We keep meeting people who sew parachutes, tents, boat covers and outdoor clothing and still cut their synthetic roll cloth with hot knives. I want us to build them an open flatbed CO2 laser cutting machine with a conveyor table, working area 1600 x 3000 mm, 100 W of laser. It's a middle-priced product, about 60 a year. We have the usual machine builder's shop for sheet, tube, welding, milling, turning and coating, and suppliers for castings, mouldings, extrusions, stampings, motion parts and electrics.

The head should travel at 500 mm/s both ways and be up to speed within 50 mm. Cut pieces must fit each other within 0.5 mm, or the seams won't meet. A finished 3 m length has to be off the table in 20 s. The table carries 50 kg of cloth, and sooner or later somebody puts a knee on it: 800 N in one spot. Cloth should lie flat while it's cut, and scraps must be easy to clear. Table height between 800 and 1000 mm. One person runs it, from the front or from the right.

It gets 4.8 x 3.2 m of floor, controls included wherever they stand, and may be 1.35 m high so people can see across. Keep it under 1000 kg, as many workshops are upstairs. Power is single-phase 220 V on a 16 A fuse, 3500 W at most. The chiller, air pump and two extraction fans stand beside it: 8 mm bore water hose, 6 mm air tube, two 160 mm hoses, up to 1000 Pa of suction. The room has controlled access and people wear eye protection, but nobody may get at the high voltage or the raw beam with the laser live, and an emergency stop must cut both laser and motors.

---

## What the cloth asks for

- 500 mm/s within 50 mm is 0.5² / (2 × 0.05) = 2.5 m/s².
- 3 m in 20 s is a feed of at least 150 mm/s.
- The largest load is air. Over about 4.8 m² of open bed, 1000 Pa gives 4.8 kN. It holds the cloth flat, but also presses the conveyor onto its support and lifts the trays below.

## Who moves: cloth, head or laser

| Choice | Taken | Alternative, and why it loses |
|---|---|---|
| Long axis | A gantry travels over still cloth | A table shuttling under a fixed bridge needs 2 × 3000 = 6 m; the floor gives 4.8 m |
| Laser tube | Rides on the gantry | Fixed in the frame, its beam path changes by 4600 mm instead of 1600 mm, and the beam's width at the lens with it |
| Gantry drive | Rack and servo on each side | A 25 mm ball screw 3.3 m long whips at about 300 rpm; with 25 mm lead that is 125 mm/s |
| | | One driven side: 0.01 mm of give between guide blocks 220 mm apart becomes 0.09 mm at the other rail, 1950 mm away |
| Feed | Mesh belt over a grid | Pulling cloth over a fixed grid leaves the cut pieces behind |

The price of a riding laser is water and mains through a moving cable chain.

## A frame that keeps two rails level

Four pairs of 80 mm square legs stand 1105 mm apart under 100 x 100 x 4 side beams. Half the gantry, about 400 N, bends a beam by 400 × 1105³ / (48 × 210 000 × 2.26×10⁶) = 0.02 mm. Welding distorts far more than that. So each beam carries a 15 mm flat seat, and both are milled to 12 mm in one setting after welding and stress relief. Eight M16 feet spread the weight.

## Gantry, beam path and head

The cross beam is a two-cell aluminium section, 70 x 100 mm behind its milled rail seat. With 500 N spread over 1840 mm it sags 5 × 500 × 1840³ / (384 × 69 000 × 3.0×10⁶) = 0.2 mm.

The tube lies behind the beam, not over it, because the head's cable chain runs on the beam's top. Two mirrors turn the light back along the gantry, and a third on the carriage sends it down. Springs hold each mirror against three fine screws. The lens tube slides 44 mm by hand; lowered by 40 mm, the nozzle stands 4 mm above 1 mm cloth.

## Belt, suction and scraps

The belt is 1732 mm wide and runs over two 140 mm drums 3695 mm apart. Seven slats of 8 x 30 mm carry it, with channels along its edges. Suction and cloth together put 221 + 24 = 245 N on one slat between supports: 245 × 1105 / 8 / 1200 = 28 MPa.

Three trays under the grid lead to a duct on the left with two 160 mm ports. Twelve M5 screws hold each tray against 1.8 kN of lift. Scrap drawers line the trays and pull out to the left. At the front, a stripper blade leads the cloth from belt to discharge roller, and a lip takes it off.

## What each axis needs and gets

| Axis | Needs | Gets |
|---|---|---|
| Gantry | about 81 kg (estimate) × 2.5 = 203 N | 2 × 2.4 N m × 5 × 0.95 / 0.018 m = 1267 N, limited to 1000 N for the reducers' shafts; 600 mm/s at 1590 rpm |
| Carriage | 2 kg × 2.5 = 5 N | 1.27 N m × 2 / 0.0115 m = 221 N, limited to 135 N for the belt; 600 mm/s at 1000 rpm |
| Conveyor | 68 kg × 9.81 × 0.3 × 0.07 m = 14 N m | 2.4 N m × 30 × 0.7 = 50 N m; 195 mm/s |

Suction would add 4800 × 0.3 × 0.07 = 101 N m to the conveyor, so the controller stops the fans before each feed.

## Pieces, at 60 machines a year

Moulds and press tools don't pay. Sawing, laser cutting, folding and machining do nearly everything.

| Pieces | Material | Process, and what it asks |
|---|---|---|
| Frame | S235 | Sawn tube, drilled and welded; closed tubes need vents, thin walls need rivet nuts |
| Covers, hood, cabinet | DC01, 1.2 mm | Laser-cut, folded, powder-coated; slits where folds end |
| Trays, drawers, tube shelf | 5052-H32 | Laser-cut and folded, left bare |
| Belt grid | Stainless 304 | Sawn flats and laser-cut combs, welded |
| Drums, roller | S235 tube, S355 stubs, rubber | Sawn, turned, welded with both journals clamped in line |
| Cross beam | 6063-T6 | Extruded; rail seat and shoulder milled in one set-up |
| Gantry feet, carriage, mirror mounts | 6061-T6 | Milled from plate |
| Lens tube, barrel, holder | 6061-T6 | Turned |
| Nozzle | Brass | Turned |

Rails, racks, reducers, servos, bearings, bellows, mesh belt, laser, optics and most electrics are bought.

## Wires, water and stops

One chain of 75 mm bend radius on the right carries 14 lines: three motor leads, three encoder leads, laser mains and control, three sensor and interlock leads, two water hoses and the air hose. A small chain on the beam serves the head.

Both stop buttons and the key switch lie in the contactor's coil circuit, so either stop cuts drives and laser. Both hood doors, the tube hatch and the water flow switch must be closed before the laser is enabled.

The console hangs on a swinging arm. Disc springs hold it by friction: 2 × 2900 N × 0.1 × 0.023 m = 13 N m, or about 30 N at 450 mm.

## Building and servicing it

1. Weld, relieve, mill and coat the frame; fit console arm and feet.
2. Fit duct, trays, grid and electrical plate.
3. Lower in roller and drums, then fit stripper, gearbox and belt.
4. Fit rails and racks, then the gantry feet, beam, laser and carriage.
5. Fit the end panels; lay leads and hoses.
6. Fit side covers, bellows, hood and console, connect up and align the mirrors.
7. Fit side panels and drawers.

Each side panel comes off by four screws, on the left once drawers and hoses are out. The 1600 mm tube comes out through a 1700 mm hatch, and the bellows lift out for greasing the rails.

## Check against the brief

| Target | Verdict |
|---|---|
| 1600 x 3000 mm | Met: the head's travel |
| 100 W | Met by the bought tube |
| 500 mm/s within 50 mm | Met by calculation: 600 mm/s, with force to spare |
| Fit within 0.5 mm | To be tested; the rack mesh alone has 0.1 mm of play |
| 3 m off in 20 s | To be tested. From the far end of the working area to the lip is 3.33 m, or 17 s at 195 mm/s; that leaves 3 s for the fans to run down. If they take longer, the hoses need shut-off dampers |
| 50 kg of cloth | Met: 28 MPa in a slat, suction included |
| 800 N knee | Met by calculation for slats and channels. Not shown for the mesh between two slats, 192 mm apart: its maker's figures must prove that it doesn't stay dented, or the slats move closer. 304 stays bent from about 205 MPa. Though it runs on over its supports, a 4 mm slat would reach 800 × 1105 × 0.2 / 600 = 295 MPa; at 8 mm it is 147 MPa, or 175 MPa with suction and cloth. The channels under the belt's edges would reach 236 MPa in 1.5 mm sheet, so they are 2.5 mm thick: 146 MPa, or 174 MPa with suction and cloth |
| Cloth flat | To be tested; over the cross members the tray mouths are 89 mm apart |
| Scraps easy to clear | Met only in part: a drawer needs 2 m of free floor on the left to come right out, more than the 3.2 m leave. Question to the buyer: may an aisle there be used while drawers are emptied? |
| Floor 4.8 x 3.2 m | Met with doors and drawers shut: 4.34 x 2.87 m over the console's whole swing, ports and fittings |
| Height 1.35 m | Met: 1226 mm |
| Table 800 to 1000 mm | Met: 892 mm |
| Under 1000 kg | Estimated at 915 kg without leads and hoses; to be weighed |
| 220 V, 16 A, 3500 W | Met by calculation: at rated force and full speed the axes take 1000 × 0.6 + 135 × 0.6 + 50 × 2.8 = 821 W; with 700 W for the laser and 150 W for controls, that leaves ample room for losses |
| Hoses and suction | Hoses met: 8 mm tails, 6 mm push-in, two 160 mm ports; how far the trays' 1.5 mm floors bow at 1000 Pa is to be tested |
| One person, front or right | Met: the arm swings 90° |
| No access to beam or high voltage | Missed for the beam: doors and hatch are interlocked, but up to 90 mm stays open between cloth and hood, and a hand can reach up through it to the beam. It needs a guard there: skirts on the hood's front and back, so low that no hand passes under, with contact edges that stop the gantry and yield further than it still runs on, as they could nip fingers. The high voltage lies behind the cross beam, above the tube shelf, with a boot over the anode; whether a hand can reach round to it is to be tested, and the skirts must bar that way too. How low the skirts hang and how far their edges yield has to be worked out from the gantry's measured run-on. The model below doesn't have the skirts, and can't be released without them |
| Stop cuts laser and motors | Met as long as the one contactor opens; if its contacts weld, neither stop works. Whether one is enough has to be worked out to ISO 13849-1 before release, or a second put in series. Without brakes the gantry would coast, so the servo drives are of a kind that shorts the motors when power goes. How far it still runs on is to be tested |
| Middle price | Not costed; pieces and hours are still to be priced, and the buyer must be asked for a target price |

One more open point: the drums are not turned after welding. Their run-out eats into the 0.5 mm gap at the blade, as the roller's does into the 0.3 mm at the lip, so the blade's screws sit in wide holes and the lip's in slots, to set both gaps at assembly. That doesn't take the run-out away: it has to be measured on the first drums and roller, and if it fills a gap, their laggings must be ground true on the journals.

design.py (build123d, millimetres) builds the pieces and their assembly, and ends with product, the parts list, where each made piece names the folder of its shop programs. Its other words: bodies: what moves as one, the first standing still; joins: how the copies of a body hold; joints: a tree, each at 0 in the pose drawn; holds_by: the pair that keeps a setting, or hand, or load; stops: copies that meet at the end of a range; couples: gears, screws, belts and cables; cables: drawn only; order: each copy with the way it comes from, and how far; show: about six seconds of the product at work; comes_out: pulls right out; slings: cloth or cord fast to two bodies; carries: the load of its use; yearly: how many are made in a year; spec: the ratings, loads, sizes and flows of such a product; drives: what moves each axis; tools: tool points with their payload; unit: two parts of one bought reducer or screw. Part 1 of 6:

FILE: design.py
"""Open flatbed CO2 laser cutter with a conveyor table, working area 1600 x 3000. X runs across the table, Y along it, Z up."""
import math
from contextlib import contextmanager

from build123d import *


EX, EY, EZ = Vector(1, 0, 0), Vector(0, 1, 0), Vector(0, 0, 1)
SIDES = {"Right": 1, "Left": -1}

# Fasteners, by thread size
PITCH = {3: 0.5, 4: 0.7, 5: 0.8, 6: 1, 8: 1.25, 10: 1.5, 16: 2}
CLEAR = {3: 3.4, 4: 4.5, 5: 5.5, 6: 6.6, 8: 9, 10: 11, 14: 15.5, 16: 18}
CAP_HEAD = {3: (5.5, 2.5), 4: (7, 3), 5: (8.5, 4), 6: (10, 5), 8: (13, 6)}  # ISO 4762: diameter, key
BUTTON_HEAD = {3: (5.7, 2), 4: (7.6, 2.5), 5: (9.5, 3)}  # ISO 7380: diameter, key
HEXAGON = {4: (7, 2.8, 3.2), 10: (16, 6.4, 8.4), 14: (21, 8.8, 12.8), 16: (24, 10, 14.8)}  # ISO 4017 and 4032: across flats, head, nut
NUT_HOLE, NUT_COLLAR = {4: 6.1, 5: 7.1}, 1.5  # blind rivet nuts: the hole, and the collar that folds behind the wall
TAPPING_HOLE, SUNK_HEAD = 3.2, 11.2  # for ST 4.2; ISO 10642 M5

# Skin
SKIN, FOLD_R, RELIEF = 1.2, 4, 2  # thickness, inner radius of the long folds, and the slit beside them
HAND_BREAK = 0.3  # cut edges that lie open to the touch are broken so much at the bench, before coating
HALF, LENGTH, CORNER_R = 1150, 4055, 30  # over the side panels
SKIRT_Z, PANEL_TOP, BAND_Z, TOP = 130, 780, 852, 930
SEAM_Y, SEAM_GAP = 1905, 3
BAND_X, BAND_R, OVERHANG = 1160, 20, 45
REVEAL, REVEAL_TOP = 12, 865  # the teal strip lies so far behind the panels, and ends inside the band
REVEAL_SPACER, MAGNET_STRIP, MAGNETS_Y = 2, (1.8, 1500, 19), (1065, 2770)  # a side panel's top slides in under the strip, and magnets hold it
KINK_Y, NOSE_ANGLE = 185, 15  # band, strip and panel slope down toward the front
END_X, NOTCH_X, LEDGE_Z, LEDGE_W, DECK_W = 960, 905, 843, 27, 140
CREASE_Z, TOE_Y = 420, -15  # below its crease an end panel leans back
SLOT_END = 3890  # the gantry's legs run in a slot between edge strip and band; it ends 130 beyond the hood's reach (ISO 13854)
STRIP_X, STRIP_Z, STRIP_T = (900, 1010), (896, 932), 4
TAIL_CHEEK = (3765, 4000)
FLANGE_Y = (200, 4010)  # the folded edges of the side covers
COVER_SCREWS_Y = (280, 790, 1320, 1850, 1960, 2460, 3020, 3580)
END_SCREWS_X = (-810, -270, 270, 810)
LEDGE_SCREW_Y, DECK_SCREW_Y, TOE_SCREW_Y = -27, 0, 50  # from the side panels' end
SERVICE_X, SERVICE_Z, BULKHEAD = {"mains": 660, "air": 740, "water in": 820, "water out": 900}, 480, 20
MAIN_SWITCH_AT, REAR_STOP_AT, NETWORK_AT, SUCTION_SOCKET_AT = (560, 660), (0, 850), (440, SERVICE_Z), (360, SERVICE_Z)  # x and z on the rear panel

# Frame
SIDE_X, SIDE_BEAM, SIDE_WALL, SIDE_TOP = 975, 100, 4, 858
TUBE, TUBE_WALL, LIGHT_WALL, SILL_W = 80, 3, 2, 40
LIGHT = 30  # the tube that carries the covers
FIRST_LEG, BAY = 315, 1105
LEG_Y = [FIRST_LEG + k * BAY for k in range(4)]
BAY_Y = [y + BAY / 2 for y in LEG_Y[:-1]]
BED_Y, BED_L = BAY_Y[1], 3435
BASE_Z, CROSS_TOP, LEG_TOP = 70, 855, SIDE_TOP - SIDE_BEAM
LEG_IN, LEG_OUT, SIDE_IN = SIDE_X - TUBE / 2, SIDE_X + TUBE / 2, SIDE_X - SIDE_BEAM / 2
FOOT_X, FOOT_PLATE, FOOT_PLATE_T, FOOT_H = 850, 60, 16, 34
POST_X, OUTRIGGER_TOP, POST_TOP, FIRST_OUTRIGGER = 1102, 640, 896, 420
STRINGER_X, STRINGER_L, BAND_STRINGER_W = POST_X + LIGHT, 3460, 20
COVER_SCREW_X, SLOT_X, BAND_SCREW_Z = STRINGER_X - 5, POST_X - SKIN, POST_TOP + LIGHT / 2
LUG, LUG_H, STRIP_SCREW_Z = 25, STRIP_Z[1] - STRIP_T - CROSS_TOP, 912
DRIP_Y, DRIP_Z = (290, 1435), 720  # a channel under the slot shields the electrics
PLATE = 10  # bearing plates, lugs and discs
SEAT_X, SEAT_W, SEAT_T, SEAT_STOCK = 993, 70, 12, 3  # the last is milled off on the welded frame
SEAT_TOP = SIDE_TOP + SEAT_T

# Conveyor
BELT_TOP, BELT_T, BELT_HALF, BELT_PLAY = 892, 3, 866, 3
DRUM_D, DRUM_TUBE, DRUM_WALL, DRUM_HALF, LAGGING_HALF = 140, 133, 3, 890, 874
DRUM_Y, DRUM_Z = (165, 3860), BELT_TOP - BELT_T - DRUM_D / 2
ROLLER_D, ROLLER_TUBE, ROLLER_WALL, ROLLER_Y, ROLLER_Z = 90, 76, 2, 42, 846
DRIVE_BAND_X, DRIVE_BAND_W, DRIVE_BAND_T = (LAGGING_HALF + DRUM_HALF) / 2, 14, 4  # between lagging and end disc it runs on the bare tubes
GUIDE_X, GUIDE_D, GUIDE_T = BELT_HALF + BELT_PLAY, 152, 4  # a ring on each end of a drum keeps the belt on track, and off the band
RETURN_D, RETURN_Y, RETURN_Z, SAG_R = 50, [y + TUBE / 2 + 25 for y in LEG_Y[1:3]], 601, 9400  # the belt's lower run hangs on two rollers, at 450 N
RETURN_HALF, RETURN_AXLE, RETURN_THREAD, RETURN_LUG_T = 945, 12, 15, 5
STUB_X, DISC_T, SPIGOT, WEB_T = DRUM_HALF - 125, 8, 4, 4  # a stub shaft begins in a web deep in the tube, and passes through the end disc
WEB_X, WEB_PLAY, PLUG_WELD = STUB_X + 5, 0.4, 7  # the web is plug-welded through the tube while both journals lie clamped in line in V-blocks
STUB_ROOM = 3  # between a stub's shoulder and its bearing's inner ring, for what the welded drum and frame are off
UCFL206 = dict(bore=30, bolts=117, bolt=14, long=148, wide=80, flange=14, hub=31, ring=(39.7, 2, 40))  # ring: diameter, from, to
UCFL204 = dict(bore=20, bolts=90, bolt=10, long=113, wide=60, flange=12, hub=25.5, ring=(28.2, 2, 33))
BEARING_PLATE_Z, REAR_PLATE_H, TAKE_UP, DRUM_ENTRY = (770, 866), 158, (-10, 50), 90  # the rear drum goes in so far behind its place
JACK_Y, JACK_X, JACK_L = 3797, 20, 90
BLADE_TOP, BLADE_T, BLADE_LAND, BLADE_BEVEL, BLADE_GAP = 888, 2, 0.3, 20, 0.5  # the stripper bridges from the belt to the roller
STRIPPER_Y, STRIPPER_T, STRIPPER_Z, STRIPPER_SCREWS = 89, 3, 840, [(106, 872), (124, 872)]  # the web under it
LIP_T, LIP_GAP, LIP_ANGLE = 0.5, 0.3, 33  # a lip takes the cloth off the roller, so far above its axis
LIP_BREAK = 0.2  # on its upper face only: the edge toward the roller scrapes
WORM_X, WORM_W, WORM_CENTRES, WORM_FLANGE, WORM_BORE, WORM_RATIO = 980, 85, 50, 90, 25, 30  # size 050
WORM_HUB, WORM_PILOT, WORM_PCD = 92, 70, 85
END_THREAD, END_SCREW_L, END_WASHER = (10, 18), 20, (34, 11, 3)  # a screw and an ISO 7094 washer keep the gearbox on its stub
END_GAP = 2  # the stub ends so far inside the hub, so that the washer clamps it
TORQUE_AT, TORQUE_BUSH = (250, 712), (24, 16)  # the gearbox rides on its shaft, and leans on one rubber bush: diameter, length of its sleeve
TORQUE_X, TORQUE_ROOM = WORM_X - PLATE - TORQUE_BUSH[1] / 2, 6  # its plate swings so far clear of leg and side beam
SLAT_T, SLAT_H, SLATS, SLAT_PITCH, TIE_W, TIE_T, TIE_SCREW_X = 8, 30, 7, 200, 25, 4, 550
SLATS_X, COMB_Z, COMB_T, GRID_END = [SLAT_PITCH * (k - SLATS // 2) for k in range(SLATS)], (845, 880), 4, (20, SLAT_H, 1.5)
MARGIN = (90, 30, 2.5)  # a channel under each edge of the belt keeps the suction on the cloth

# Suction
DUCT_T, DUCT_R, TRAY_T, TRAY_R = 1, 6, 1.5, 6
TRAY_HALF, TRAY_RIM, TRAY_MOUTH, TRAY_FLOOR, TRAY_KNEE, TRAY_Z = 880, 538, 508, 320, 750, 707
TRAY_SCREWS, TRAY_SCREW_PITCH, TRAY_SCREW_Y = 6, 300, 527  # in each rim: they hold it down against the suction
TRAY_SCREWS_X = [TRAY_SCREW_PITCH * (k - (TRAY_SCREWS - 1) / 2) for k in range(TRAY_SCREWS)]
DOWNTAKE_W, DOWNTAKE_D, DOWNTAKE_Z = 660, 38, 340
SPLITTER_TOP = 700  # below the drawer a splitter holds the downtake's broad walls apart
DRAWER_H, DRAWER_PLAY, DRAWER_Z = 36, 1, TRAY_Z + TRAY_T  # a scrap drawer lines the floor of each tray, and pulls out to the left
DRAWER_HALF = TRAY_FLOOR - TRAY_T - DRAWER_PLAY
DUCT_X, DUCT_H, DUCT_L, DUCT_SCREW_X, DUCT_SCREW_Y = (-930, -690), 190, 2900, -675, 20
DUCT_Z = BASE_Z + TUBE + DUCT_T
PORT_D, PORT_WALL, PORT_L, PORT_Y, PORT_Z = 160, 1.5, 250, (1070, 2875), DUCT_Z + DUCT_H / 2
HATCH, HATCH_Y = (300, 120), 2200
HATCH_SCREWS = [(a * (HATCH[0] / 2 + 10), b * HATCH[1] / 3) for a in (-1, 1) for b in (-1, 1)]

# Guides and the Y drive
RAIL_PITCH = 60
RAIL_20 = dict(w=20, h=17.5, waist=14.6, hole=6, head=9.5, sink=8.5, top=30, gap=4.6, wide=44, long=77.5, steel=50.5, holes=(36, 32), thread=5, deep=6, length=3340)
RAIL_15 = dict(w=15, h=15, waist=11, hole=4.5, head=7.5, sink=5.3, top=28, gap=4.3, wide=34, long=61.4, steel=39.4, holes=(26, 26), thread=4, deep=5, length=1760)
Y_TRAVEL, Y_HOME, GANTRY_Y = 3000, 210, 2410  # of the hood's front; the gantry's own sizes count from there
Y_BLOCKS = (150, 370)
Y_RAIL_Y = Y_HOME + (Y_TRAVEL + sum(Y_BLOCKS)) / 2
MODULE, PINION_TEETH, BACKLASH, Y_RATIO = 1.5, 24, 0.1, 5
PINION_R, PINION_X, PINION_Y, PINION_BORE = MODULE * PINION_TEETH / 2, 1050, 345, 14
RACK, RACK_L, RACK_Y = 20, 3100, Y_HOME + Y_TRAVEL / 2 + PINION_Y
RACK_HOLES = [(-10.5, 200 * (k - 7.5)) for k in range(16)]  # from the middle of the pitch line
Y_STOP = dict(face=1689, block=(25, 34, 44), screw=(6, 55), holes=(7, 10), axis=34, buffer=(30, 25), stud=(8, 20))  # face: from the middle of the rail
X_STOP = dict(face=885, block=(15, 30, 40), screw=(5, 50), holes=(7.5, 9), axis=30, buffer=(15, 15), stud=(4, 10))
Y_SWITCH, SWITCH_REACH, SWITCH_GAP, SWITCH_NUT = (1004.5, 297), 31.5, 1.5, 4
Y_FLAGS = [Y_HOME + Y_SWITCH[1] + v for v in (-10, Y_TRAVEL + 10)]  # each side homes on its own switch, which trips 3 past each end; the buffers meet at 10
REDUCER_L, REDUCER_D, REDUCER_PILOT, REDUCER_PCD, REDUCER_SHAFT, REDUCER_COLLAR = 95, 60, 40, 52, 35, 5
GUARD_X, GUARD_L, GUARD_Z, GUARD_SCREWS = (1036, 1076), 54, 866, [(1044, 382), (1064, 382)]  # round the pinion
SERVO_750 = dict(flange=80, pilot=70, pcd=90, screw=6, shaft=19, out=35, long=112)
SERVO_400 = dict(flange=60, pilot=50, pcd=70, screw=5, shaft=14, out=30, long=98)
SERVO_FLANGE, SERVO_PLUG, POWER_PLUG_Z, ENCODER_PLUG_Z = 8, 14, 40, 14  # the last from the motor's far end

# Gantry
SOLE_X, SOLE_Y, SOLE_T, SOLE_Z = (945, 1081), (110, 410), 11, SEAT_TOP + RAIL_20["top"]
SOLE_TOP = SOLE_Z + SOLE_T
SOLE_TOE_X, SOLE_NOTCH_Y = 1008, (200, 268)  # the toe runs under the edge strip, beside the bellows; the cables rise in the notch
STRIKER, STRIKER_SCREW = (54, 4, 32), 21  # it meets the whole face of a buffer
CABLE_GUARD, CABLE_GUARD_SCREWS_Y = (1.5, (209, 259), (850, 955)), (220, 248)
RIB_X, RIB_T, RIB_Y, RIB_H, RIB_SCREWS_Y, RIB_DOWELS_Y = 1021.5, 15, (143, 287), 49, (155, 215, 275), (170, 260)
DOWEL_SLOT = (6.03, 2)  # in sole and saddle the rear dowel of each pair has a hole, and the front one a slot: width, length between centres
SADDLE_X, SADDLE_T, SADDLE_Z = 900, 15, SOLE_TOP + RIB_H
WINDOW_X, WINDOW_Y = (1032, 1082), (210, 258)  # the cables rise here
BEAM_HALF, BEAM_Y, BEAM_Z, BEAM_H, BEAM_WALL = 1000, (190, 260), SADDLE_Z + SADDLE_T, 100, 8
BEAM_TOP, BEAM_CELLS = BEAM_Z + BEAM_H, ((8, 55), (59, 92))
BEAM_ROWS, SADDLE_SCREWS_X, DOWEL_X = (212, 242), (920, 980), 950
SHOULDER = 2.5  # milled off the beam's front, but for a shoulder under the X rail
HANGER_SCREWS_X, HANGER_Y, HANGER_T = (-13, 13), (393, 414, 440), 3  # y: upper screws, web, lower screws
SHELF_HALF, SHELF_T, SHELF_LIP, SHELF_SCREW_Y, SHELF_ARM = 880, 3, 30, 330, (60, 12)
STAND_X, STAND_T, STAND_HALF, STAND_SCREW, CAP_SCREW, LINER, LINER_WRAP = 450, 15, 60, 30, 52, 3, 120
STAND_SET, STAND_FOOT_T, STAND_FOOT_X, STAND_SCREW_Z = 4, 4, 20, 1016  # slots in its foot set a stand so far to each side, and up and down
CRADLE_X = STAND_X + STAND_FOOT_X + STAND_T / 2
CAP_GAP, CAP_EAR, CAP_SPRING = 8, 40, dict(wire=1, outer=8.2, active_coils=6, free_length=22, fitted_length=15)  # two press a cap with 46 to 82 N on a tube of 78 to 82
LASER_D, LASER_L, LASER_Y, NIPPLE, ELECTRODE = 80, 1600, 480, (760, 27), (775, 23)
SUPPLY, SUPPLY_AT = (300, 160, 85), (200, 390)
JUNCTION, JUNCTION_AT = (60, 70, 25), (620, 370)
SHELF_EARTH, SHELF_TIES = (400, 380), [(x, y) for x in range(-750, 751, 250) for y in (268, 305)]
SWITCH_ANGLE, SWITCH_Z, SWITCH_SCREWS = (25, 3, 40), 16, [(-13, 15), (13, 15)]  # leg, wall, length
X_SWITCH_X, DOOR_SWITCH_Y, HATCH_SWITCH_X = 868, 175, 600
GUARD_BRACKET_H, GUARD_SWITCH_Z, GUARD_SWITCH_D, GUARD_GAP, ACTUATOR_T, LATCH_Z, LATCH_D = 75, 62, 12, 3, 6, 35, 10

# Bellows over the two slots
BELLOWS_X, BELLOWS_Z, BELLOWS_FOLDS, BELLOWS_FLANK, BELLOWS_T = (1015, 1095), (SEAT_TOP + RACK, TOP - 2), 62, 28, 1
RUNNER_X, RUNNER_T, RUNNER_L, RUNNER_START, RUNNER_SCREWS = 1021, 15, 315, RACK_L / 2 + 2, (15, 65)  # their frames slide on the rack and on a runner beyond each of its ends
BELLOWS_GUIDE, BELLOWS_GUIDE_Y = (12, 35, 2), (KINK_Y + RELIEF, SLOT_END - RELIEF)  # and on a bright angle along the band
BELLOWS_PLATE_Y = 420  # from the hood's front

# The X drive
X_TRAVEL, HEAD_X, X_RAIL_Z, X_BLOCK_X = 1600, -480, 1010, 33
CARRIAGE_HALF, CARRIAGE_T, CARRIAGE_Z, CARRIAGE_Y = 65, 10, (988, 1152), BEAM_Y[0] - RAIL_15["top"]  # y: its back
BELT_PITCH, BELT_W, BELT_BACK, BELT_LAND, BELT_TOOTH = 3, 15, 0.8, 0.38, 1.15  # HTD 3M
SMALL_TEETH, LARGE_TEETH, REDUCTION_TEETH, LONG_TEETH = 24, 48, 119, 1290
PULLEY_HUB, PULLEY_FLANGE, PULLEY_FACE = 7.5, 1.2, 16.5
PULLEY_L, PULLEY_MID = PULLEY_HUB + 2 * PULLEY_FLANGE + PULLEY_FACE, PULLEY_HUB + PULLEY_FLANGE + PULLEY_FACE / 2
PULLEY_X = (LONG_TEETH - SMALL_TEETH) * BELT_PITCH / 4
PULLEY_Y = CARRIAGE_Y + BELT_BACK + SMALL_TEETH * BELT_PITCH / math.tau
FORK_Z, FORK_H, FORK_GAP, FORK_T, FORK_TIP, FORK_SCREWS = 1047, 44, 28, 32, 15, [(34, -7), (34, 7)]
F608 = dict(bore=8, outer=22, wide=7, flange=25, lip=1.5)
F608_SEAT, PULLEY_SHAFT, SHAFT_FLAT = F608["outer"] - 0.01, F608["bore"] - 0.01, (3.5, 6)  # M7; g6; a flat's distance from the axis, and its length
CLIP_Z, PULLEY_SPACER = FORK_H / 2 + F608["lip"], 10
X_BELT_Z, REDUCTION_Z = FORK_Z - PULLEY_L / 2 + PULLEY_MID, FORK_Z + CLIP_Z + PULLEY_SPACER
TENSIONER, TENSIONER_X, TENSIONER_Z, TENSIONER_SCREWS_Z, TENSION_SCREW = (15, 22), 35 - PULLEY_X, (1003, 1037), (1008, 1019), (176, 1029)
CLAMP_X, CLAMP, CLAMP_SCREW, CLAMP_BITE = 17 * BELT_PITCH, (25, 6, 34), 12, 0.1
CLAMP_GROOVE, CLAMP_GROOVES_X = (2, 16, BELT_TOOTH + CLAMP_BITE), [BELT_PITCH * (k - 3.5) for k in range(8)]  # width, length between centres, depth
DECK_T, MOTOR_PLATE_W, MOTOR_PLATE_END, MOTOR_PLATE_SCREW = 10, 70, 334, 25  # the first for motor plate and optics plate
MOTOR_FLAT, KEY_GROOVE = 6.5, (20, 5)  # the flat on the motor's shaft, from its axis; the groove through which a key reaches the set screw
BELT_GUARD_Y, BELT_GUARD_H, BELT_GUARD_SCREWS_Y = (142, 338), 38, (227, 259)

# Beam path and head
MIRROR_D, LENS_D, MIRROR_T, LENS_T, MIRROR_H = 25, 20, 3, 2.5, 30  # a mirror's middle stands so far from its mount's base
O_RING, MIRROR_POCKET, THUMB_L = (21, 1.5), 4.2, 20  # the ring behind a mirror is squeezed by a fifth
RAY_X, RAY_Y, RAY_Z = -905, CARRIAGE_Y - CARRIAGE_T - MIRROR_H, BEAM_TOP + DECK_T + MIRROR_H
OPTICS_X, OPTICS_Y, OPTICS_SCREWS_X = (-950, -890), (85, 520), (-937, -897)
CELL, CELL_T, MOUNT, MOUNT_Z, MOUNT_SCREW = 44, 8, 50, (-22, -12), 8
KEEPER_D, KEEPER_BORE, KEEPER_T = 42, 23, 0.5  # at 45 degrees it leaves 15.6 for a beam of 8 to 11
ADJUSTERS, PULL_SCREWS, KEEPER_SCREWS = [(-17, -17), (17, -17), (-17, 17)], [(-17, 0), (0, -17)], [(-11.5, -11.5), (11.5, 11.5)]
ADJUSTER_PITCH, BALL_D, BALL_SEAT = 0.35, 3, 2.4  # the adjusters' ball tips stand in a hole, in a slot and on the flat
SPRING = dict(wire=0.7, outer=5.4, active_coils=7, free_length=14, fitted_length=10)
HEAD_BRACKET_Z, HEAD_BRACKET_T, HEAD_SCREWS_X, POINTER_AT, POINTER_D = 1064, 12, (-18, 18), (30, -17), 12
BARREL_Z, BARREL_D, BARREL_THREAD, BARREL_BORE = (1012, 1086), 36, 30, 24
FINE, BARREL_THREAD_L, BARREL_NUT, LENS_RING_H, KEY_SLOT = 1, 13, (40, 8), 4, (2, 1)  # the first is the pitch of the head's turned threads
FOCUS, WORK_DROP, LOCK_Z, LENS_TUBE_L, RAY_BORE = 44, 40, 1025, 80, 17  # the stroke ends with the focus 3 below the belt's top
HOLDER_Z, HOLDER_D, LENS_THREAD, NOZZLE_THREAD, LENS_Z, AIR_Z = (966, 1010), 28, 22, 16, 995, 985
AIR_FLAT = (13, 12)  # the fitting seals on it: distance from the axis, length
TIP_Z = BELT_TOP + 5 + WORK_DROP  # raised; at work, it is 4 above 1 mm cloth
TAB_X, TAB_T, TAB_SCREW, AIR_FITTING_L = 45, 2, 9, 22

# Drag chains: width, height, wall, bend radius, link pitch, both straight runs together
Y_CHAIN = dict(w=54, h=35, wall=4, r=75, link=46, runs=1600)
X_CHAIN = dict(w=27, h=15, wall=2.5, r=28, link=26, runs=860)
CHAIN_END_T, TROUGH_Y, TROUGH = 6, (1390, 3820), (60, 40, 2)
Y_CHAIN_AT = Vector(1057, Y_HOME + Y_TRAVEL / 2 + HANGER_Y[2], OUTRIGGER_TOP + TROUGH[2])
X_CHAIN_AT = Vector(TAB_X, 236, BEAM_TOP)

# Hood
HOOD_HALF, HOOD_Z, HOOD_D, RIM, RIM_R, RIM_PROUD = 1130, (940, 1226), 550, 20, 42, 3
SHELL_X, SHELL_TOP = HOOD_HALF - RIM_PROUD, HOOD_Z[1] - RIM_PROUD
TRIM_W, TRIM_T = 36, 8
ARCH_X, ARCH_Z = (830, 905), 983
DOOR, DOOR_AT, DOOR_GAP = (420, 190), (275, 1077), 2
HINGE_IN, HINGE_BACK, HINGE_R, HINGE_T, HINGE_W, HINGES_Z, DOOR_SWING = 6, 14, 27, 3, 20, (1015, 1139), 105  # the pins stand so far inside the wall and behind the opening
TUBE_HATCH_W, TUBE_HATCH_Z, TUBE_HATCH_SCREWS = 1700, (1025, 1200), [(x, z) for x in (-840, -280, 280, 840) for z in (1016, 1209)]  # the opening in the back
HOOD_SCREWS_Y, HOOD_SCREWS_X, HOOD_SCREW_Z = (152, 278), (-780, -260, 260, 780), 995
RIM_SCREWS = [(x, HOOD_Z[1] - RIM / 2 - 3) for x in (-900, -300, 300, 900)] + [(s * (HOOD_HALF - RIM / 2 - 3), 980) for s in (-1, 1)]
RIM_MIDDLE_SCREWS, RIM_SLOT = RIM_SCREWS[1:3], 2  # these two centre the rim; the others pass slots so long between centres

# Console and its arm
PIVOT_X, ARM_L, ARM_ANGLE, ARM_SWING = 1088, 450, 38, 45  # it swings so far to each side of X
ARM, ARM_T, ARM_Z, ARM_R = 50, 2.5, (8, 114, 830), (65, 25)  # z: underside, top of the stub, top of the post
ARM_CAP_T, ARM_TAIL, PIVOT_Z, PIVOT_D = 8, (55, 20), (166, 266), 60
BUSH, SPINDLE_BORE, PIVOT_THREAD, PIVOT_THREAD_L, PIVOT_NUT_H = dict(bore=40, outer=44, long=26, flange=53, lip=2), 25, (36, 1.5), 33, 10
PIVOT_WASHER_T, DISC_SPRING = 2, dict(outer=71, bore=36.2, t=2, free=4.6, fitted=3.95)
CONSOLE_W, CONSOLE_H, CONSOLE_D, CONSOLE_LEAN, CONSOLE_AT = 336, 262, 55, 18, (0, -122, 818)  # the face's lower edge, from the post
CHIN, CHEEK_T, CHEEK_D, HANDLE_D, HANDLES = (-63, -43), 12, 36, 14, [(291, -7), (-16, 31)]
CHEEK_SCREWS, BACK_SCREWS_Y, BACK_T, BATTEN = [(60, -18), (205, -18)], (25, 237), 4, 14
KEYPAD, KEYPAD_AT, KEYPAD_CUT, KEYPAD_DEEP = (176, 122, 8), (-41, 150), (150, 104), 22
KEYPAD_SCREWS = [(a * 82, b * 50) for a in (-1, 1) for b in (-1, 1)]
BUTTONS, STOP_BUTTON, KEY_SWITCH, BUTTON_HOLE = [(118, 50 + 48 * k) for k in range(4)], (0, 45), (-112, 45), 22.3
USB_AT = (70, 130)  # in the console's back

# Electrical cabinet: sizes, and places as y and z
PANEL_T, PANEL_Y, PANEL_Z, PANEL_SCREWS_Z = 5, (290, 1445), (165, 695), (220, 560)
CABINET_Y, CABINET_D, CABINET_FLANGES = (375, 1290), 170, (31, 18)  # on the plate, and for the lid
CABINET_SCREWS, LID_SCREWS = [[(sum(CABINET_Y) / 2 + y, z) for y in (-420, -140, 140, 420) for z in (PANEL_Z[0] + flange - 8, PANEL_Z[1] - flange + 8)] for flange in CABINET_FLANGES]
ENTRY, ENTRY_RIM = (52, 40), 3  # the clear opening of a cable entry
FRONT_ENTRIES, REAR_ENTRIES = [(1075, 352, 90), (1062, 599, 0)], [(1057, 659, 0), (1045, 480, 0)]  # in the end walls: x, z and turn
EARTH_GROMMETS, EARTH_GROMMET_D = [(SIDE_X, 340), (SIDE_X, 192)], 9.5
FAN, FAN_AT, OUTLET_AT = dict(cut=92, flange=116, screws=102), (995, 570), (470, 260)
MAIN_SWITCH, UNIT_FLANGE_T = dict(cut=44, flange=68, screws=54), 4
PANEL_TIES = [(y, z) for y in range(400, 1361, 240) for z in (345, 370)]
DRIVE, DRIVES_AT = (50, 160, 150), [(860 + 80 * k, 480) for k in range(4)]
CONTROLLER, CONTROLLER_AT = (180, 130, 35), (500, 490)
LOW_SUPPLY, LOW_SUPPLY_AT = (159, 97, 30), (640, 260)
LOW_SUPPLY_SCREWS, LOW_SUPPLY_BASE = [(s * 75, s * 43.5) for s in (-1, 1)], 1.2
FILTER, FILTER_AT = (55, 85, 40), (1180, 265)
DIN_L, DIN_AT, DIN_SCREW = 240, (980, 260), 110
BREAKER_Y, CONTACTOR_Y, TERMINALS_Y, DEVICE_H, TERMINAL_H, EARTH_AT = 1060, 995, 920, 80, 50, (800, 210)
FRAME_EARTH_Z, EARTH_BOSS = 300, (20, 10)
BOARD, BOARD_AT, BOARD_STANDOFF = (100, 70, 1.6), (710, 490), 10
BOARD_HOLES = [(a * 45, b * 30) for a in (-1, 1) for b in (-1, 1)]
BOARD_TERMINALS = {"supply": (-30, -27), "stop": (-10, -27), "flow": (10, -27), "valve": (30, -27), "air signal": (-30, 27), "doors": (0, 27), "enable": (30, 27)}


# Features that many pieces share

def block(x, y, z, mode=Mode.ADD):
    """A box between the limits given for each axis; one number is a width about zero."""
    limits = [sorted(v) if isinstance(v, (tuple, list)) else (-v / 2, v / 2) for v in (x, y, z)]
    with Locations([tuple(low for low, _ in limits)]):
        Box(*(high - low for low, high in limits), align=Align.MIN, mode=mode)


def facing(at, way):
    return Plane(at, z_dir=way).location


def rods(d, starts, way, length, mode=Mode.ADD):
    with Locations([facing(at, way) for at in starts]):
        Cylinder(d / 2, length, align=(Align.CENTER, Align.CENTER, Align.MIN), mode=mode)


def holes(d, starts, way, depth):
    rods(d, starts, way, depth, Mode.SUBTRACT)


def blind_threads(m, starts, way, depth):
    """Tapped holes, drilled three pitches deeper."""
    holes(m - PITCH[m], starts, way, depth + 3 * PITCH[m])
    holes(m, starts, way, depth)


def prism(sketch, axis, limits, mode=Mode.ADD):
    """Extrudes a sketch of (y, z), (x, z) or (x, y) between two limits on the third axis; one number is a width about zero."""
    low, high = sorted(limits) if isinstance(limits, (tuple, list)) else (-limits / 2, limits / 2)
    plane, way = {"X": (Plane.YZ, EX), "Y": (Plane.XZ, EY), "Z": (Plane.XY, EZ)}[axis]
    extrude(sketch.moved(Pos(way * low) * plane.location), amount=high - low, dir=way, mode=mode)


def outline(corners, radii=0):
    """A polygon with one radius for all corners, or one for each."""
    radii = radii if isinstance(radii, (tuple, list)) else [radii] * len(corners)
    with BuildSketch() as shape:
        Polygon(*corners, align=None)
        for corner, radius in zip(corners, radii):
            if radius:
                fillet(shape.vertices().sort_by_distance(Vector(corner))[0], radius)
    return shape.sketch


def oblong(x, y, radius=0):
    (x0, x1), (y0, y1) = [v if isinstance(v, (tuple, list)) else (-v / 2, v / 2) for v in (x, y)]
    return outline([(x0, y0), (x1, y0), (x1, y1), (x0, y1)], radius)


def slots(width, ends):
    with BuildSketch() as shape:
        for a, b in ends:
            SlotCenterPoint((Vector(a) + Vector(b)) / 2, b, width)
    return shape.sketch


def tie_slots(points, limits):
    """Slots for cable ties, through a plate between two z."""
    prism(slots(5, [[(v, y) for v in about(x, 5)] for x, y in points]), "Z", limits, Mode.SUBTRACT)


def hexagon(across_flats):
    with BuildSketch() as shape:
        RegularPolygon(across_flats / 2, 6, major_radius=False)
    return shape.sketch


def about(middle, width):
    return middle - width / 2, middle + width / 2


def both_sides(half):
    """The corners of an outline that is symmetric about its second axis."""
    return half + [(-u, v) for u, v in half[::-1]]


def on_square(pcd, z=0):
    return [(a * pcd / math.sqrt(8), b * pcd / math.sqrt(8), z) for a in (-1, 1) for b in (-1, 1)]


def unit_screws(unit):
    return [(u, v) for u in about(0, unit["screws"]) for v in about(0, unit["screws"])]


def spots(place, points):
    return [(place * Pos(Vector(p))).position for p in points]


def unit_cutout(unit, at, axis, limits):
    """The square hole of a flanged unit, and four for its tapping screws."""
    with BuildSketch() as cutout:
        with Locations(at):
            RectangleRounded(unit["cut"], unit["cut"], 2)
            with Locations(unit_screws(unit)):
                Circle(TAPPING_HOLE / 2)
    prism(cutout.sketch, axis, limits, Mode.SUBTRACT)


def turned(profile, mode=Mode.ADD):
    """Revolves corners of (diameter, z) about Z."""
    revolve(outline([(d / 2, z) for d, z in profile]).moved(Plane.XZ.location), Axis.Z, mode=mode)


def sleeve(outer, bore, z0, z1, edge=0):
    """The profile of a ring or, without a bore, a pin; edge chamfers its outside."""
    rim = [(outer - 2 * edge, z0), (outer, z0 + edge), (outer, z1 - edge), (outer - 2 * edge, z1)] if edge else [(outer, z0), (outer, z1)]
    return [(bore, z0), *rim, (bore, z1)]


def far_face(line, t):
    """The corners of a sheet's other face, which lies to the left of the line."""
    points = [Vector(p) for p in line]
    normals = [EZ.cross(b - a).normalized() for a, b in zip(points, points[1:])]
    return [tuple(p + (m + n) * t / (1 + m.dot(n)))[:2] for p, m, n in zip(points, normals[:1] + normals, normals + normals[-1:])]


def folded(line, t, radius=None):
    """The section of a sheet that lies to the left of the line; the inner radius is one thickness unless given."""
    points, inner = [Vector(p) for p in line], radius or t
    lefts = [(b - a).cross(c - b).Z > 0 for a, b, c in zip(points, points[1:], points[2:])]
    near, far = [inner + t * left for left in lefts], [inner + t * (not left) for left in lefts]
    return outline(list(line) + far_face(line, t)[::-1], [0, *near, 0, 0, *far[::-1], 0])


def cut_edges(sheet, t):
    """The edges where a sheet's two faces meet its cuts, but for the roots of its relief slits."""
    normals = {}
    for face in sheet.faces():
        for side in face.edges():
            normals.setdefault(side, []).append(face.normal_at(side @ 0.5))
    return [side for side, n in normals.items() if n[0].dot(n[-1]) < 0.5 and round(side.length, 2) not in (t, RELIEF)]


def break_edges(sheet, t, size, covered=lambda at: False):
    """Chamfers the cut edges that are not covered; a size of 0 leaves all as they come off the laser."""
    if size:
        chamfer([side for side in cut_edges(sheet, t) if not covered(side @ 0.5)], size)


def box_section(w, h, wall):
    with BuildSketch() as section:
        RectangleRounded(w, h, 2 * wall)
        RectangleRounded(w - 2 * wall, h - 2 * wall, wall, mode=Mode.SUBTRACT)
    return section.sketch


def angle_section(w, h, wall):
    return outline([(0, 0), (w, 0), (w, wall), (wall, wall), (wall, h), (0, h)])


def loop_round(r1, r2, centres):
    """The outline round two wheels, the first at the origin and the second on x."""
    lean = math.asin((r1 - r2) / centres)
    a, b = (r1 * math.sin(lean), r1 * math.cos(lean)), (centres + r2 * math.sin(lean), r2 * math.cos(lean))
    with BuildSketch() as shape:
        with BuildLine():
            Line(a, b)
            ThreePointArc(b, (centres + r2, 0), (b[0], -b[1]))
            Line((b[0], -b[1]), (a[0], -a[1]))
            ThreePointArc((a[0], -a[1]), (-r1, 0), a)
        make_face()
    return shape.sketch


def ring(outer, bore, z0, z1, edge=0):
    with BuildPart() as part:
        turned(sleeve(outer, bore, z0, z1, edge))
    return part.part


def left_hand(right):
    with BuildPart() as left:
        mirror(right, about=Plane.YZ)
    return left.part


def drop(y):
    """How far the covers' edges have sunk at y."""
    return (KINK_Y - y) * math.tan(math.radians(NOSE_ANGLE))


# Skin: the side covers stand in the machine's own coordinates

FRONT_END, REAR_START = about(SEAM_Y, SEAM_GAP)
FRONT_SCREWS_Y, REAR_SCREWS_Y = [y for y in COVER_SCREWS_Y if y < SEAM_Y], [y for y in COVER_SCREWS_Y if y > SEAM_Y]
BEND = FOLD_R + SKIN  # what a right-angled bend takes off a face
FLANGE_X, REVEAL_X, RETURN_X = STRINGER_X - LIGHT / 2 + 1, HALF - REVEAL, END_X + 1
PANEL_SECTION = [(FLANGE_X, SKIRT_Z), (HALF, SKIRT_Z), (HALF, PANEL_TOP), (FLANGE_X, PANEL_TOP)]
REVEAL_Z = PANEL_TOP - SKIN + REVEAL_SPACER
REVEAL_SECTION = [(FLANGE_X, REVEAL_Z), (REVEAL_X, REVEAL_Z), (REVEAL_X, REVEAL_TOP)]
BAND_SECTION = [(REVEAL_X + 2, BAND_Z), (BAND_X, BAND_Z), (BAND_X, TOP), (SLOT_X, TOP), (SLOT_X, TOP - LIGHT)]
LAND_Y = BAND_R - OVERHANG  # the nose is level over the band's round corner
NOSE_SECTION = [(KINK_Y, TOP), (LAND_Y, TOP - drop(LAND_Y)), (-OVERHANG, TOP - drop(LAND_Y))]
NOSE_UNDERSIDE = far_face(NOSE_SECTION, SKIN)
STRIP_Y = about(BED_Y, 2 * (BED_Y - KINK_Y - 2))


def above_slope(z, level_y, back):
    """What lies over an edge that runs at z, slopes down from the kink and is level ahead of level_y."""
    front = -OVERHANG - 1
    return outline([(front, z - drop(level_y)), (level_y, z - drop(level_y)), (KINK_Y, z), (back, z), (back, TOP + 1), (front, TOP + 1)])


def leave_for_folds(y, low, high):
    """Cuts a wall back between two y, where its edges at these heights are folded."""
    for z in (low, high):
        block((END_X, BAND_X + 1), (y[0] - RELIEF, y[1] + RELIEF), about(z, 2 * BEND), Mode.SUBTRACT)


def panel_fixings(screws_y):
    """Screw holes in a side panel's lower flange, and notches round the spacers in its upper one."""
    holes(CLEAR[5], [(COVER_SCREW_X, y, SKIRT_Z) for y in screws_y], EZ, SKIN)
    prism(slots(14, [((FLANGE_X - 5, y), (COVER_SCREW_X, y)) for y in screws_y]), "Z", (PANEL_TOP - SKIN, PANEL_TOP), Mode.SUBTRACT)


def make_right_front_panel(edge=HAND_BREAK):
    with BuildPart() as panel:
        prism(folded([(RETURN_X, 0), (HALF, 0), (HALF, FRONT_END)], SKIN, CORNER_R - SKIN), "Z", (SKIRT_Z, PANEL_TOP))
        leave_for_folds((FLANGE_Y[0], FRONT_END), SKIRT_Z, PANEL_TOP)
        prism(above_slope(PANEL_TOP, CORNER_R + 1, SEAM_Y), "X", (END_X, BAND_X), Mode.SUBTRACT)
        prism(folded(PANEL_SECTION, SKIN, FOLD_R), "Y", (FLANGE_Y[0], FRONT_END))
        panel_fixings(FRONT_SCREWS_Y)
        break_edges(panel, SKIN, edge)
    return panel.part


def make_right_rear_panel(edge=HAND_BREAK):
    with BuildPart() as panel:
        prism(folded([(HALF, REAR_START), (HALF, LENGTH), (RETURN_X, LENGTH)], SKIN, CORNER_R - SKIN), "Z", (SKIRT_Z, PANEL_TOP))
        leave_for_folds((REAR_START, FLANGE_Y[1]), SKIRT_Z, PANEL_TOP)
        prism(folded(PANEL_SECTION, SKIN, FOLD_R), "Y", (REAR_START, FLANGE_Y[1]))
        panel_fixings(REAR_SCREWS_Y)
        break_edges(panel, SKIN, edge)
    return panel.part


def ported_panel(right, y, bays, edge):
    with BuildPart() as panel:
        mirror(right, about=Plane.YZ)
        holes(PORT_D + 4, [(-HALF, y, PORT_Z)], EX, SKIN)  # exhaust port
        for bay in bays:  # the scrap drawers pass here
            prism(oblong(about(bay, 2 * DRAWER_HALF + 8), about(DRAWER_Z + DRAWER_H / 2, DRAWER_H + 8), 3), "X", (-HALF, SKIN - HALF), Mode.SUBTRACT)
        break_edges(panel, SKIN, edge)
    return panel.part


def make_left_front_panel(edge=HAND_BREAK):
    return ported_panel(make_right_front_panel(edge=0), PORT_Y[0], BAY_Y[:2], edge)


def make_left_rear_panel(edge=HAND_BREAK):
    return ported_panel(make_right_rear_panel(edge=0), PORT_Y[1], BAY_Y[1:], edge)


def make_right_front_reveal():
    with BuildPart() as strip:
        prism(folded([(RETURN_X, REVEAL), (REVEAL_X, REVEAL), (REVEAL_X, SEAM_Y - 0.5)], SKIN, CORNER_R - REVEAL - SKIN), "Z", (CREASE_Z, TOP))
        prism(above_slope(PANEL_TOP - 5, CORNER_R, SEAM_Y), "X", (END_X, BAND_X), Mode.INTERSECT)
        prism(above_slope(REVEAL_TOP, CORNER_R, SEAM_Y), "X", (END_X, BAND_X), Mode.SUBTRACT)
        block((END_X, BAND_X), (FLANGE_Y[0] - 4, SEAM_Y), (CREASE_Z, REVEAL_Z + 2 * SKIN), Mode.SUBTRACT)
        prism(folded(REVEAL_SECTION, SKIN), "Y", (FLANGE_Y[0], FRONT_END))
        holes(CLEAR[5], [(COVER_SCREW_X, y, 0) for y in FRONT_SCREWS_Y], EZ, TOP)
    return strip.part


def make_right_rear_reveal():
    with BuildPart() as strip:
        line = [(REVEAL_X, SEAM_Y + 0.5), (REVEAL_X, LENGTH - REVEAL), (RETURN_X, LENGTH - REVEAL)]
        prism(folded(line, SKIN, CORNER_R - REVEAL - SKIN), "Z", (REVEAL_Z + 2 * SKIN, REVEAL_TOP))
        prism(folded(REVEAL_SECTION, SKIN), "Y", (REAR_START, FLANGE_Y[1]))
        holes(CLEAR[5], [(COVER_SCREW_X, y, 0) for y in REAR_SCREWS_Y], EZ, TOP)
    return strip.part


def make_left_front_reveal():
    return left_hand(make_right_front_reveal())


def make_left_rear_reveal():
    return left_hand(make_right_rear_reveal())


def make_right_front_band(edge=HAND_BREAK):
    with BuildPart() as band:
        prism(folded([(RETURN_X, -OVERHANG), (BAND_X, -OVERHANG), (BAND_X, FRONT_END)], SKIN, BAND_R - SKIN), "Z", (CREASE_Z, TOP))
        prism(above_slope(BAND_Z, LAND_Y, SEAM_Y), "X", (END_X, BAND_X + 1), Mode.INTERSECT)
        prism(above_slope(TOP - SKIN / math.cos(math.radians(NOSE_ANGLE)), LAND_Y, SEAM_Y), "X", (END_X, BAND_X + 1), Mode.SUBTRACT)
        leave_for_folds((KINK_Y + RELIEF, FRONT_END), BAND_Z, TOP)
        prism(folded(BAND_SECTION, SKIN, FOLD_R), "Y", (KINK_Y + RELIEF, FRONT_END))
        holes(CLEAR[5], [(SLOT_X, y, BAND_SCREW_Z) for y in FRONT_SCREWS_Y], EX, SKIN)
        break_edges(band, SKIN, edge, covered=lambda at: at.Y < KINK_Y + 1 and at.Z > BAND_Z + BEND)  # by the nose plate
    return band.part


def make_right_rear_band(edge=HAND_BREAK):
    with BuildPart() as band:
        line = [(BAND_X, REAR_START), (BAND_X, LENGTH + OVERHANG), (RETURN_X, LENGTH + OVERHANG)]
        prism(folded(line, SKIN, BAND_R - SKIN), "Z", (BAND_Z, TOP - SKIN))
        leave_for_folds((REAR_START, SLOT_END - RELIEF), BAND_Z, TOP)
        prism(folded(BAND_SECTION, SKIN, FOLD_R), "Y", (REAR_START, SLOT_END - RELIEF))
        holes(CLEAR[5], [(SLOT_X, y, BAND_SCREW_Z) for y in REAR_SCREWS_Y], EX, SKIN)
        break_edges(band, SKIN, edge)
    return band.part


def make_left_front_band(edge=HAND_BREAK):
    return left_hand(make_right_front_band(edge))


def make_left_rear_band(edge=HAND_BREAK):
    return left_hand(make_right_rear_band(edge))


def make_right_nose_plate(edge=HAND_BREAK):
    with BuildPart() as plate:
        prism(folded(NOSE_SECTION, SKIN), "X", (NOTCH_X, BAND_X))
        prism(oblong((NOTCH_X, BAND_X), (-OVERHANG, SEAM_Y), (0, BAND_R - 1, 0, 0)), "Z", (BAND_Z, TOP), Mode.INTERSECT)
        break_edges(plate, SKIN, edge)
    return plate.part


def make_left_nose_plate(edge=HAND_BREAK):
    return left_hand(make_right_nose_plate(edge))


def make_nose_cheek():
    with BuildPart() as cheek:
        front, bottom = SKIN + 0.5 - OVERHANG, LEDGE_Z + 3
        prism(outline([*NOSE_UNDERSIDE[:2], (front, NOSE_UNDERSIDE[2][1]), (front, bottom), (NOSE_UNDERSIDE[0][0], bottom)]), "X", SKIN)
        holes(UCFL204["bore"] + 12, [(-SKIN, ROLLER_Y, ROLLER_Z)], EX, 2 * SKIN)
        prism(oblong(about(STRIPPER_Y + STRIPPER_T / 2, 10), (STRIPPER_Z, BLADE_TOP), 2), "X", SKIN, Mode.SUBTRACT)  # over the stripper's web
    return cheek.part


def make_tail_plate(edge=HAND_BREAK):
    with BuildPart() as plate:
        back, inner, step = LENGTH + OVERHANG, STRIP_X[1] + 2, STRIP_Y[1] + 2
        corners = [(inner, SLOT_END), (BAND_X, SLOT_END), (BAND_X, back), (NOTCH_X, back), (NOTCH_X, step), (inner, step)]
        prism(outline(corners, (0, 0, BAND_R, 0, 0, 1)), "Z", SKIN)
        break_edges(plate, SKIN, edge)
    return plate.part


def make_tail_cheek():
    with BuildPart() as cheek:
        prism(oblong(TAIL_CHEEK, (BELT_TOP - 2, TOP - SKIN), (4, 4, 0, 0)), "X", SKIN)
    return cheek.part


def end_section(top):
    return [(-OVERHANG, top), (-OVERHANG, CREASE_Z), (TOE_Y, SKIRT_Z), (TOE_SCREW_Y + 12, SKIRT_Z)]


def end_panel(ears_z, ledge_z, ledge_w, screw_y):
    """An end panel, with a ledge folded back between its two ears."""
    prism(folded(end_section(ears_z), SKIN, FOLD_R), "X", 2 * END_X)
    block(2 * NOTCH_X, (-OVERHANG, 0), (ledge_z - BEND, TOP), Mode.SUBTRACT)
    prism(folded([(ledge_w - OVERHANG, ledge_z), (-OVERHANG, ledge_z), (-OVERHANG, PANEL_TOP)], SKIN, FOLD_R), "X", 2 * (NOTCH_X - RELIEF))
    holes(CLEAR[5], [(x, y, z) for x in END_SCREWS_X for y, z in ((TOE_SCREW_Y, SKIRT_Z), (screw_y, ledge_z - SKIN))], EZ, SKIN)


def make_front_end_panel(edge=HAND_BREAK):
    with BuildPart() as panel:
        end_panel(NOSE_UNDERSIDE[2][1], LEDGE_Z, LEDGE_W, LEDGE_SCREW_Y)
        break_edges(panel, SKIN, edge)
    return panel.part


def make_rear_end_panel(edge=HAND_BREAK):
    with BuildPart() as panel:  # like the front one
        end_panel(TOP - SKIN, TOP, DECK_W, DECK_SCREW_Y)
        holes(BULKHEAD + 0.5, [(-x, -OVERHANG, SERVICE_Z) for x in SERVICE_X.values()], EY, SKIN)
        holes(BUTTON_HOLE, [(-x, -OVERHANG, z) for x, z in (REAR_STOP_AT, NETWORK_AT, SUCTION_SOCKET_AT)], EY, SKIN)
        unit_cutout(MAIN_SWITCH, (-MAIN_SWITCH_AT[0], MAIN_SWITCH_AT[1]), "Y", (-OVERHANG, SKIN - OVERHANG))
        break_edges(panel, SKIN, edge)
    return panel.part


def make_end_cheek():
    with BuildPart() as cheek:
        top, back = BEARING_PLATE_Z[1], CORNER_R
        prism(outline([*far_face(end_section(top), SKIN)[:3], (back, SKIRT_Z + SKIN), (back, top)], (0, BEND, BEND, 0, 0)), "X", SKIN)
    return cheek.part


def strip_section():
    (web, edge), (low, top) = STRIP_X, STRIP_Z
    return outline([(edge, top), (web - STRIP_T, top), (web - STRIP_T, low), (web, low), (web, top - STRIP_T), (edge, top - STRIP_T)], (1, 3, 1, 1, 0, 1))


def make_edge_strip():
    with BuildPart() as strip:
        prism(strip_section(), "X", STRIP_Y[1] - STRIP_Y[0])
        chamfer(strip.faces().filter_by(Axis.X).edges(), HAND_BREAK)
        holes(CLEAR[5], [(y - BED_Y, STRIP_X[0], STRIP_SCREW_Z) for y in LEG_Y], -EY, STRIP_T)
    return strip.part


# Bellows

BELLOWS_ENDS = about(RACK_Y, 2 * (RUNNER_START + RUNNER_L))
BELLOWS_Y = {"Front": (BELLOWS_ENDS[0], GANTRY_Y + RIB_Y[0]), "Rear": (GANTRY_Y + BELLOWS_PLATE_Y, BELLOWS_ENDS[1])}


def bellows(start, end):
    (low, top), pitch = BELLOWS_Z, (end - start - BELLOWS_T) / BELLOWS_FOLDS
    valley = top - math.sqrt(BELLOWS_FLANK ** 2 - (pitch - BELLOWS_T) ** 2 / 4)
    frames, middle = [(start - end) / 2 + k * pitch for k in range(BELLOWS_FOLDS + 1)], (pitch + BELLOWS_T) / 2
    upper = [corner for y in frames for corner in ((y, top), (y + BELLOWS_T, top), (y + middle, valley))]
    lower = [corner for y in frames for corner in ((y, top - BELLOWS_T), (y, low), (y + BELLOWS_T, low), (y + BELLOWS_T, top - BELLOWS_T), (y + middle, valley - BELLOWS_T))]
    with BuildPart() as cover:
        prism(Face(Wire.make_polygon(lower[1:-2] + upper[-2::-1])), "X", BELLOWS_X)
        block((PINION_X - PINION_R, SLOT_X), end - start, (low, POST_TOP + BELLOWS_GUIDE[2]), Mode.SUBTRACT)
    return cover.part

def make_front_bellows():
    return bellows(*BELLOWS_Y["Front"])


def make_rear_bellows():
    return bellows(*BELLOWS_Y["Rear"])


def runner_blank():
    with BuildPart() as runner:  # y counts from the rack's end; the bellows end on the upstand
        end, high = RUNNER_L + RUNNER_T, RACK + 26
        underside = [(0, 0), (235, 0), (250, 11), (end, 11)]  # it clears the worm gearbox
        prism(outline([*underside, (end, high), (RUNNER_L, high), (RUNNER_L, RACK), (0, RACK)], (0, 0, 10, 0, 3, 0, 0, 1)), "X", RUNNER_T)
    return runner.part


def make_bellows_runner():
    with BuildPart() as runner:
        add(runner_blank())
        with Locations([(0, y, RACK) for y in RUNNER_SCREWS]):
            CounterSinkHole(CLEAR[5] / 2, SUNK_HEAD / 2, RACK, 90)
    return runner.part


def bellows_guide(s):
    with BuildPart() as guide:
        prism(angle_section(*BELLOWS_GUIDE), "X", [s * y for y in BELLOWS_GUIDE_Y])
        holes(CLEAR[5], [(s * y, 0, BAND_SCREW_Z - POST_TOP) for y in COVER_SCREWS_Y], EY, BELLOWS_GUIDE[2])
    return guide.part


def make_right_bellows_guide():
    return bellows_guide(SIDES["Right"])


def make_left_bellows_guide():
    return bellows_guide(SIDES["Left"])


# Hood: y counts from its front

def hood_outline(inset):
    """The hood seen from the front, so far inside its rim."""
    radius = max(RIM_R - inset, 4)
    return oblong(2 * (HOOD_HALF - inset), (HOOD_Z[0], HOOD_Z[1] - inset), (0, 0, radius, radius))


def make_hood_shell(edge=HAND_BREAK):
    with BuildPart() as shell:
        prism(folded(both_sides([(SHELL_X, HOOD_Z[0]), (SHELL_X, SHELL_TOP)]), SKIN, RIM_R - RIM_PROUD - SKIN), "Y", (RIM, HOOD_D))
        prism(oblong(*(about(at, size + 2 * DOOR_GAP) for at, size in zip(DOOR_AT, DOOR)), 8 + DOOR_GAP), "X", 2 * HOOD_HALF, Mode.SUBTRACT)
        holes(CLEAR[5], [(-HOOD_HALF, y, SADDLE_Z + SADDLE_T / 2) for y in HOOD_SCREWS_Y], EX, 2 * HOOD_HALF)
        break_edges(shell, SKIN, edge)
    return shell.part


def hood_wall(d, screws):
    with BuildPart() as wall:
        prism(hood_outline(RIM_PROUD + SKIN), "Y", (0, SKIN))
        prism(outline(both_sides([(ARCH_X[1], HOOD_Z[0]), (ARCH_X[0], ARCH_Z)])), "Y", (0, SKIN), Mode.SUBTRACT)
        holes(d, [(x, 0, z) for x, z in screws], EY, SKIN)
    return wall.part


def make_hood_front(edge=HAND_BREAK):
    with BuildPart() as front:
        add(hood_wall(CLEAR[4], RIM_MIDDLE_SCREWS))
        far = [[(v, z) for v in about(x, RIM_SLOT)] for x, z in RIM_SCREWS if (x, z) not in RIM_MIDDLE_SCREWS]
        prism(slots(CLEAR[4], far), "Y", (0, SKIN), Mode.SUBTRACT)
        break_edges(front, SKIN, edge)
    return front.part


def make_hood_back(edge=HAND_BREAK):
    with BuildPart() as back:
        add(hood_wall(CLEAR[5], [(x, HOOD_SCREW_Z) for x in HOOD_SCREWS_X]))
        prism(oblong(TUBE_HATCH_W, TUBE_HATCH_Z, 10), "Y", (0, SKIN), Mode.SUBTRACT)
        holes(NUT_HOLE[5], [(x, 0, z) for x, z in TUBE_HATCH_SCREWS], EY, SKIN)
        break_edges(back, SKIN, edge)
    return back.part


def make_tube_hatch(edge=HAND_BREAK):
    with BuildPart() as hatch:
        (low, top), lap = TUBE_HATCH_Z, 18
        prism(oblong(TUBE_HATCH_W + 2 * lap, (low - lap, top + lap), 8), "Y", (0, SKIN))
        holes(CLEAR[5], [(x, 0, z) for x, z in TUBE_HATCH_SCREWS], EY, SKIN)
        break_edges(hatch, SKIN, edge)
    return hatch.part


def make_hood_rim():
    with BuildPart() as rim:
        prism(hood_outline(0), "Y", (0, RIM))
        prism(hood_outline(RIM), "Y", (0, RIM), Mode.SUBTRACT)
        blind_threads(4, [(x, RIM, z) for x, z in RIM_SCREWS], -EY, 10)
    return rim.part


def make_hood_trim():
    with BuildPart() as trim:
        prism(hood_outline(RIM + 2), "Y", (-TRIM_T, 0))
        prism(hood_outline(RIM + TRIM_W), "Y", (-TRIM_T, 0), Mode.SUBTRACT)
    return trim.part


def make_hood_door(edge=HAND_BREAK):
    with BuildPart() as door:
        prism(oblong(*DOOR, 8), "X", SKIN)
        break_edges(door, SKIN, edge)
    return door.part


# Console arm: x runs from the pivot to the post. Its bends are too tight for tube, so it is a box welded from four strips

ARM_OUTER = [(-ARM / 2, ARM_Z[1]), (-ARM / 2, ARM_Z[0]), (ARM_L + ARM / 2, ARM_Z[0]), (ARM_L + ARM / 2, ARM_Z[2])]
ARM_INNER = [(ARM_L - ARM / 2, ARM_Z[2]), (ARM_L - ARM / 2, ARM_Z[0] + ARM), (ARM / 2, ARM_Z[0] + ARM), (ARM / 2, ARM_Z[1])]
CONSOLE_FACE = Pos(CONSOLE_AT) * Rot(90 - CONSOLE_LEAN, 0, 0)  # from the foot of the post
CASE_SECTION = [(CONSOLE_H, -CONSOLE_D), (CONSOLE_H, 0), (0, 0), CHIN, (CHIN[0], -CONSOLE_D)]
BATTEN_X = (CONSOLE_W - BATTEN) / 2 - SKIN


def make_arm_side(edge=HAND_BREAK):
    with BuildPart() as side:
        prism(outline(ARM_OUTER + ARM_INNER, [r for radius in ARM_R for r in (0, radius, radius, 0)]), "Y", ARM_T)
        break_edges(side, ARM_T, edge)
    return side.part


def make_arm_outer_strip():
    with BuildPart() as strip:
        prism(folded(ARM_OUTER, ARM_T, ARM_R[0] - ARM_T), "Y", ARM - 2 * ARM_T)
    return strip.part


def make_arm_inner_strip():
    with BuildPart() as strip:
        prism(folded(ARM_INNER, ARM_T, ARM_R[1]), "Y", ARM - 2 * ARM_T)
    return strip.part


def make_arm_cap():
    with BuildPart() as cap:
        half, (tail, wide) = ARM / 2, ARM_TAIL
        side = [(half, half), (-half, half), (-38, wide / 2), (-tail, wide / 2)]
        prism(outline(side + [(x, -y) for x, y in side[::-1]]), "Z", (0, ARM_CAP_T))
        holes(SPINDLE_BORE + 9, [(0, 0, 0)], EZ, ARM_CAP_T)  # the leads stay clear of its cut edge
    return cap.part


def make_arm_stop():
    with BuildPart() as stop:
        tail, wide = ARM_TAIL
        prism(oblong((LEG_OUT - PIVOT_X, -12), 130, (0, 8, 8, 0)), "Z", PLATE)
        flank = [Vector(-r, -wide / 2 - 0.1).rotate(Axis.Z, ARM_SWING) for r in (wide, 2 * tail)]
        with BuildSketch():  # the way of the cap and its tail
            Circle(tail + 4)
            add(outline([(p.X, p.Y) for p in flank[::-1]] + [(p.X, -p.Y) for p in flank]), mode=Mode.INTERSECT)
            Circle(43)
        extrude(amount=PLATE, both=True, mode=Mode.SUBTRACT)
    return stop.part


def spindle_profile():
    foot, shoulder, thread, d = ARM_Z[1] + ARM_CAP_T, PIVOT_Z[0] - BUSH["lip"], PIVOT_Z[1] + BUSH["lip"], BUSH["bore"] - 0.06
    m, top = PIVOT_THREAD[0], thread + PIVOT_THREAD_L
    return [(SPINDLE_BORE, foot), (44, foot), (48, foot + 2), (48, shoulder), (d, shoulder), (d, thread - 5), (m, thread - 3), (m, top - 1), (m - 2, top), (SPINDLE_BORE, top)]


def make_arm_spindle():
    with BuildPart() as spindle:
        turned(spindle_profile())  # M36 x 1.5 for the ring nuts
    return spindle.part


def make_pivot_housing():
    with BuildPart() as housing:
        bore, long = BUSH["outer"], PIVOT_Z[1] - PIVOT_Z[0]
        turned([(bore, 1), *sleeve(PIVOT_D, bore + 2, 0, long, 1), (bore, long - 1)])
    return housing.part


def make_pivot_lug():
    with BuildPart() as lug:
        prism(oblong((LEG_OUT - PIVOT_X, 42), 90, (3, 40, 40, 3)), "Z", (0, PLATE))
        holes(PIVOT_D + 0.3, [(0, 0, 0)], EZ, PLATE)
    return lug.part


def make_console_neck():
    with BuildPart() as neck:
        prism(box_section(TUBE, TUBE, TUBE_WALL), "Y", (-TUBE, 45))
        split(bisect_by=Plane(Pos(0, 0, -ARM_Z[2] - TUBE / 2) * CONSOLE_FACE).offset(-CONSOLE_D - BACK_T), keep=Keep.BOTTOM)
        holes(SPINDLE_BORE, [(0, 0, 0)], -EZ, TUBE)
    return neck.part
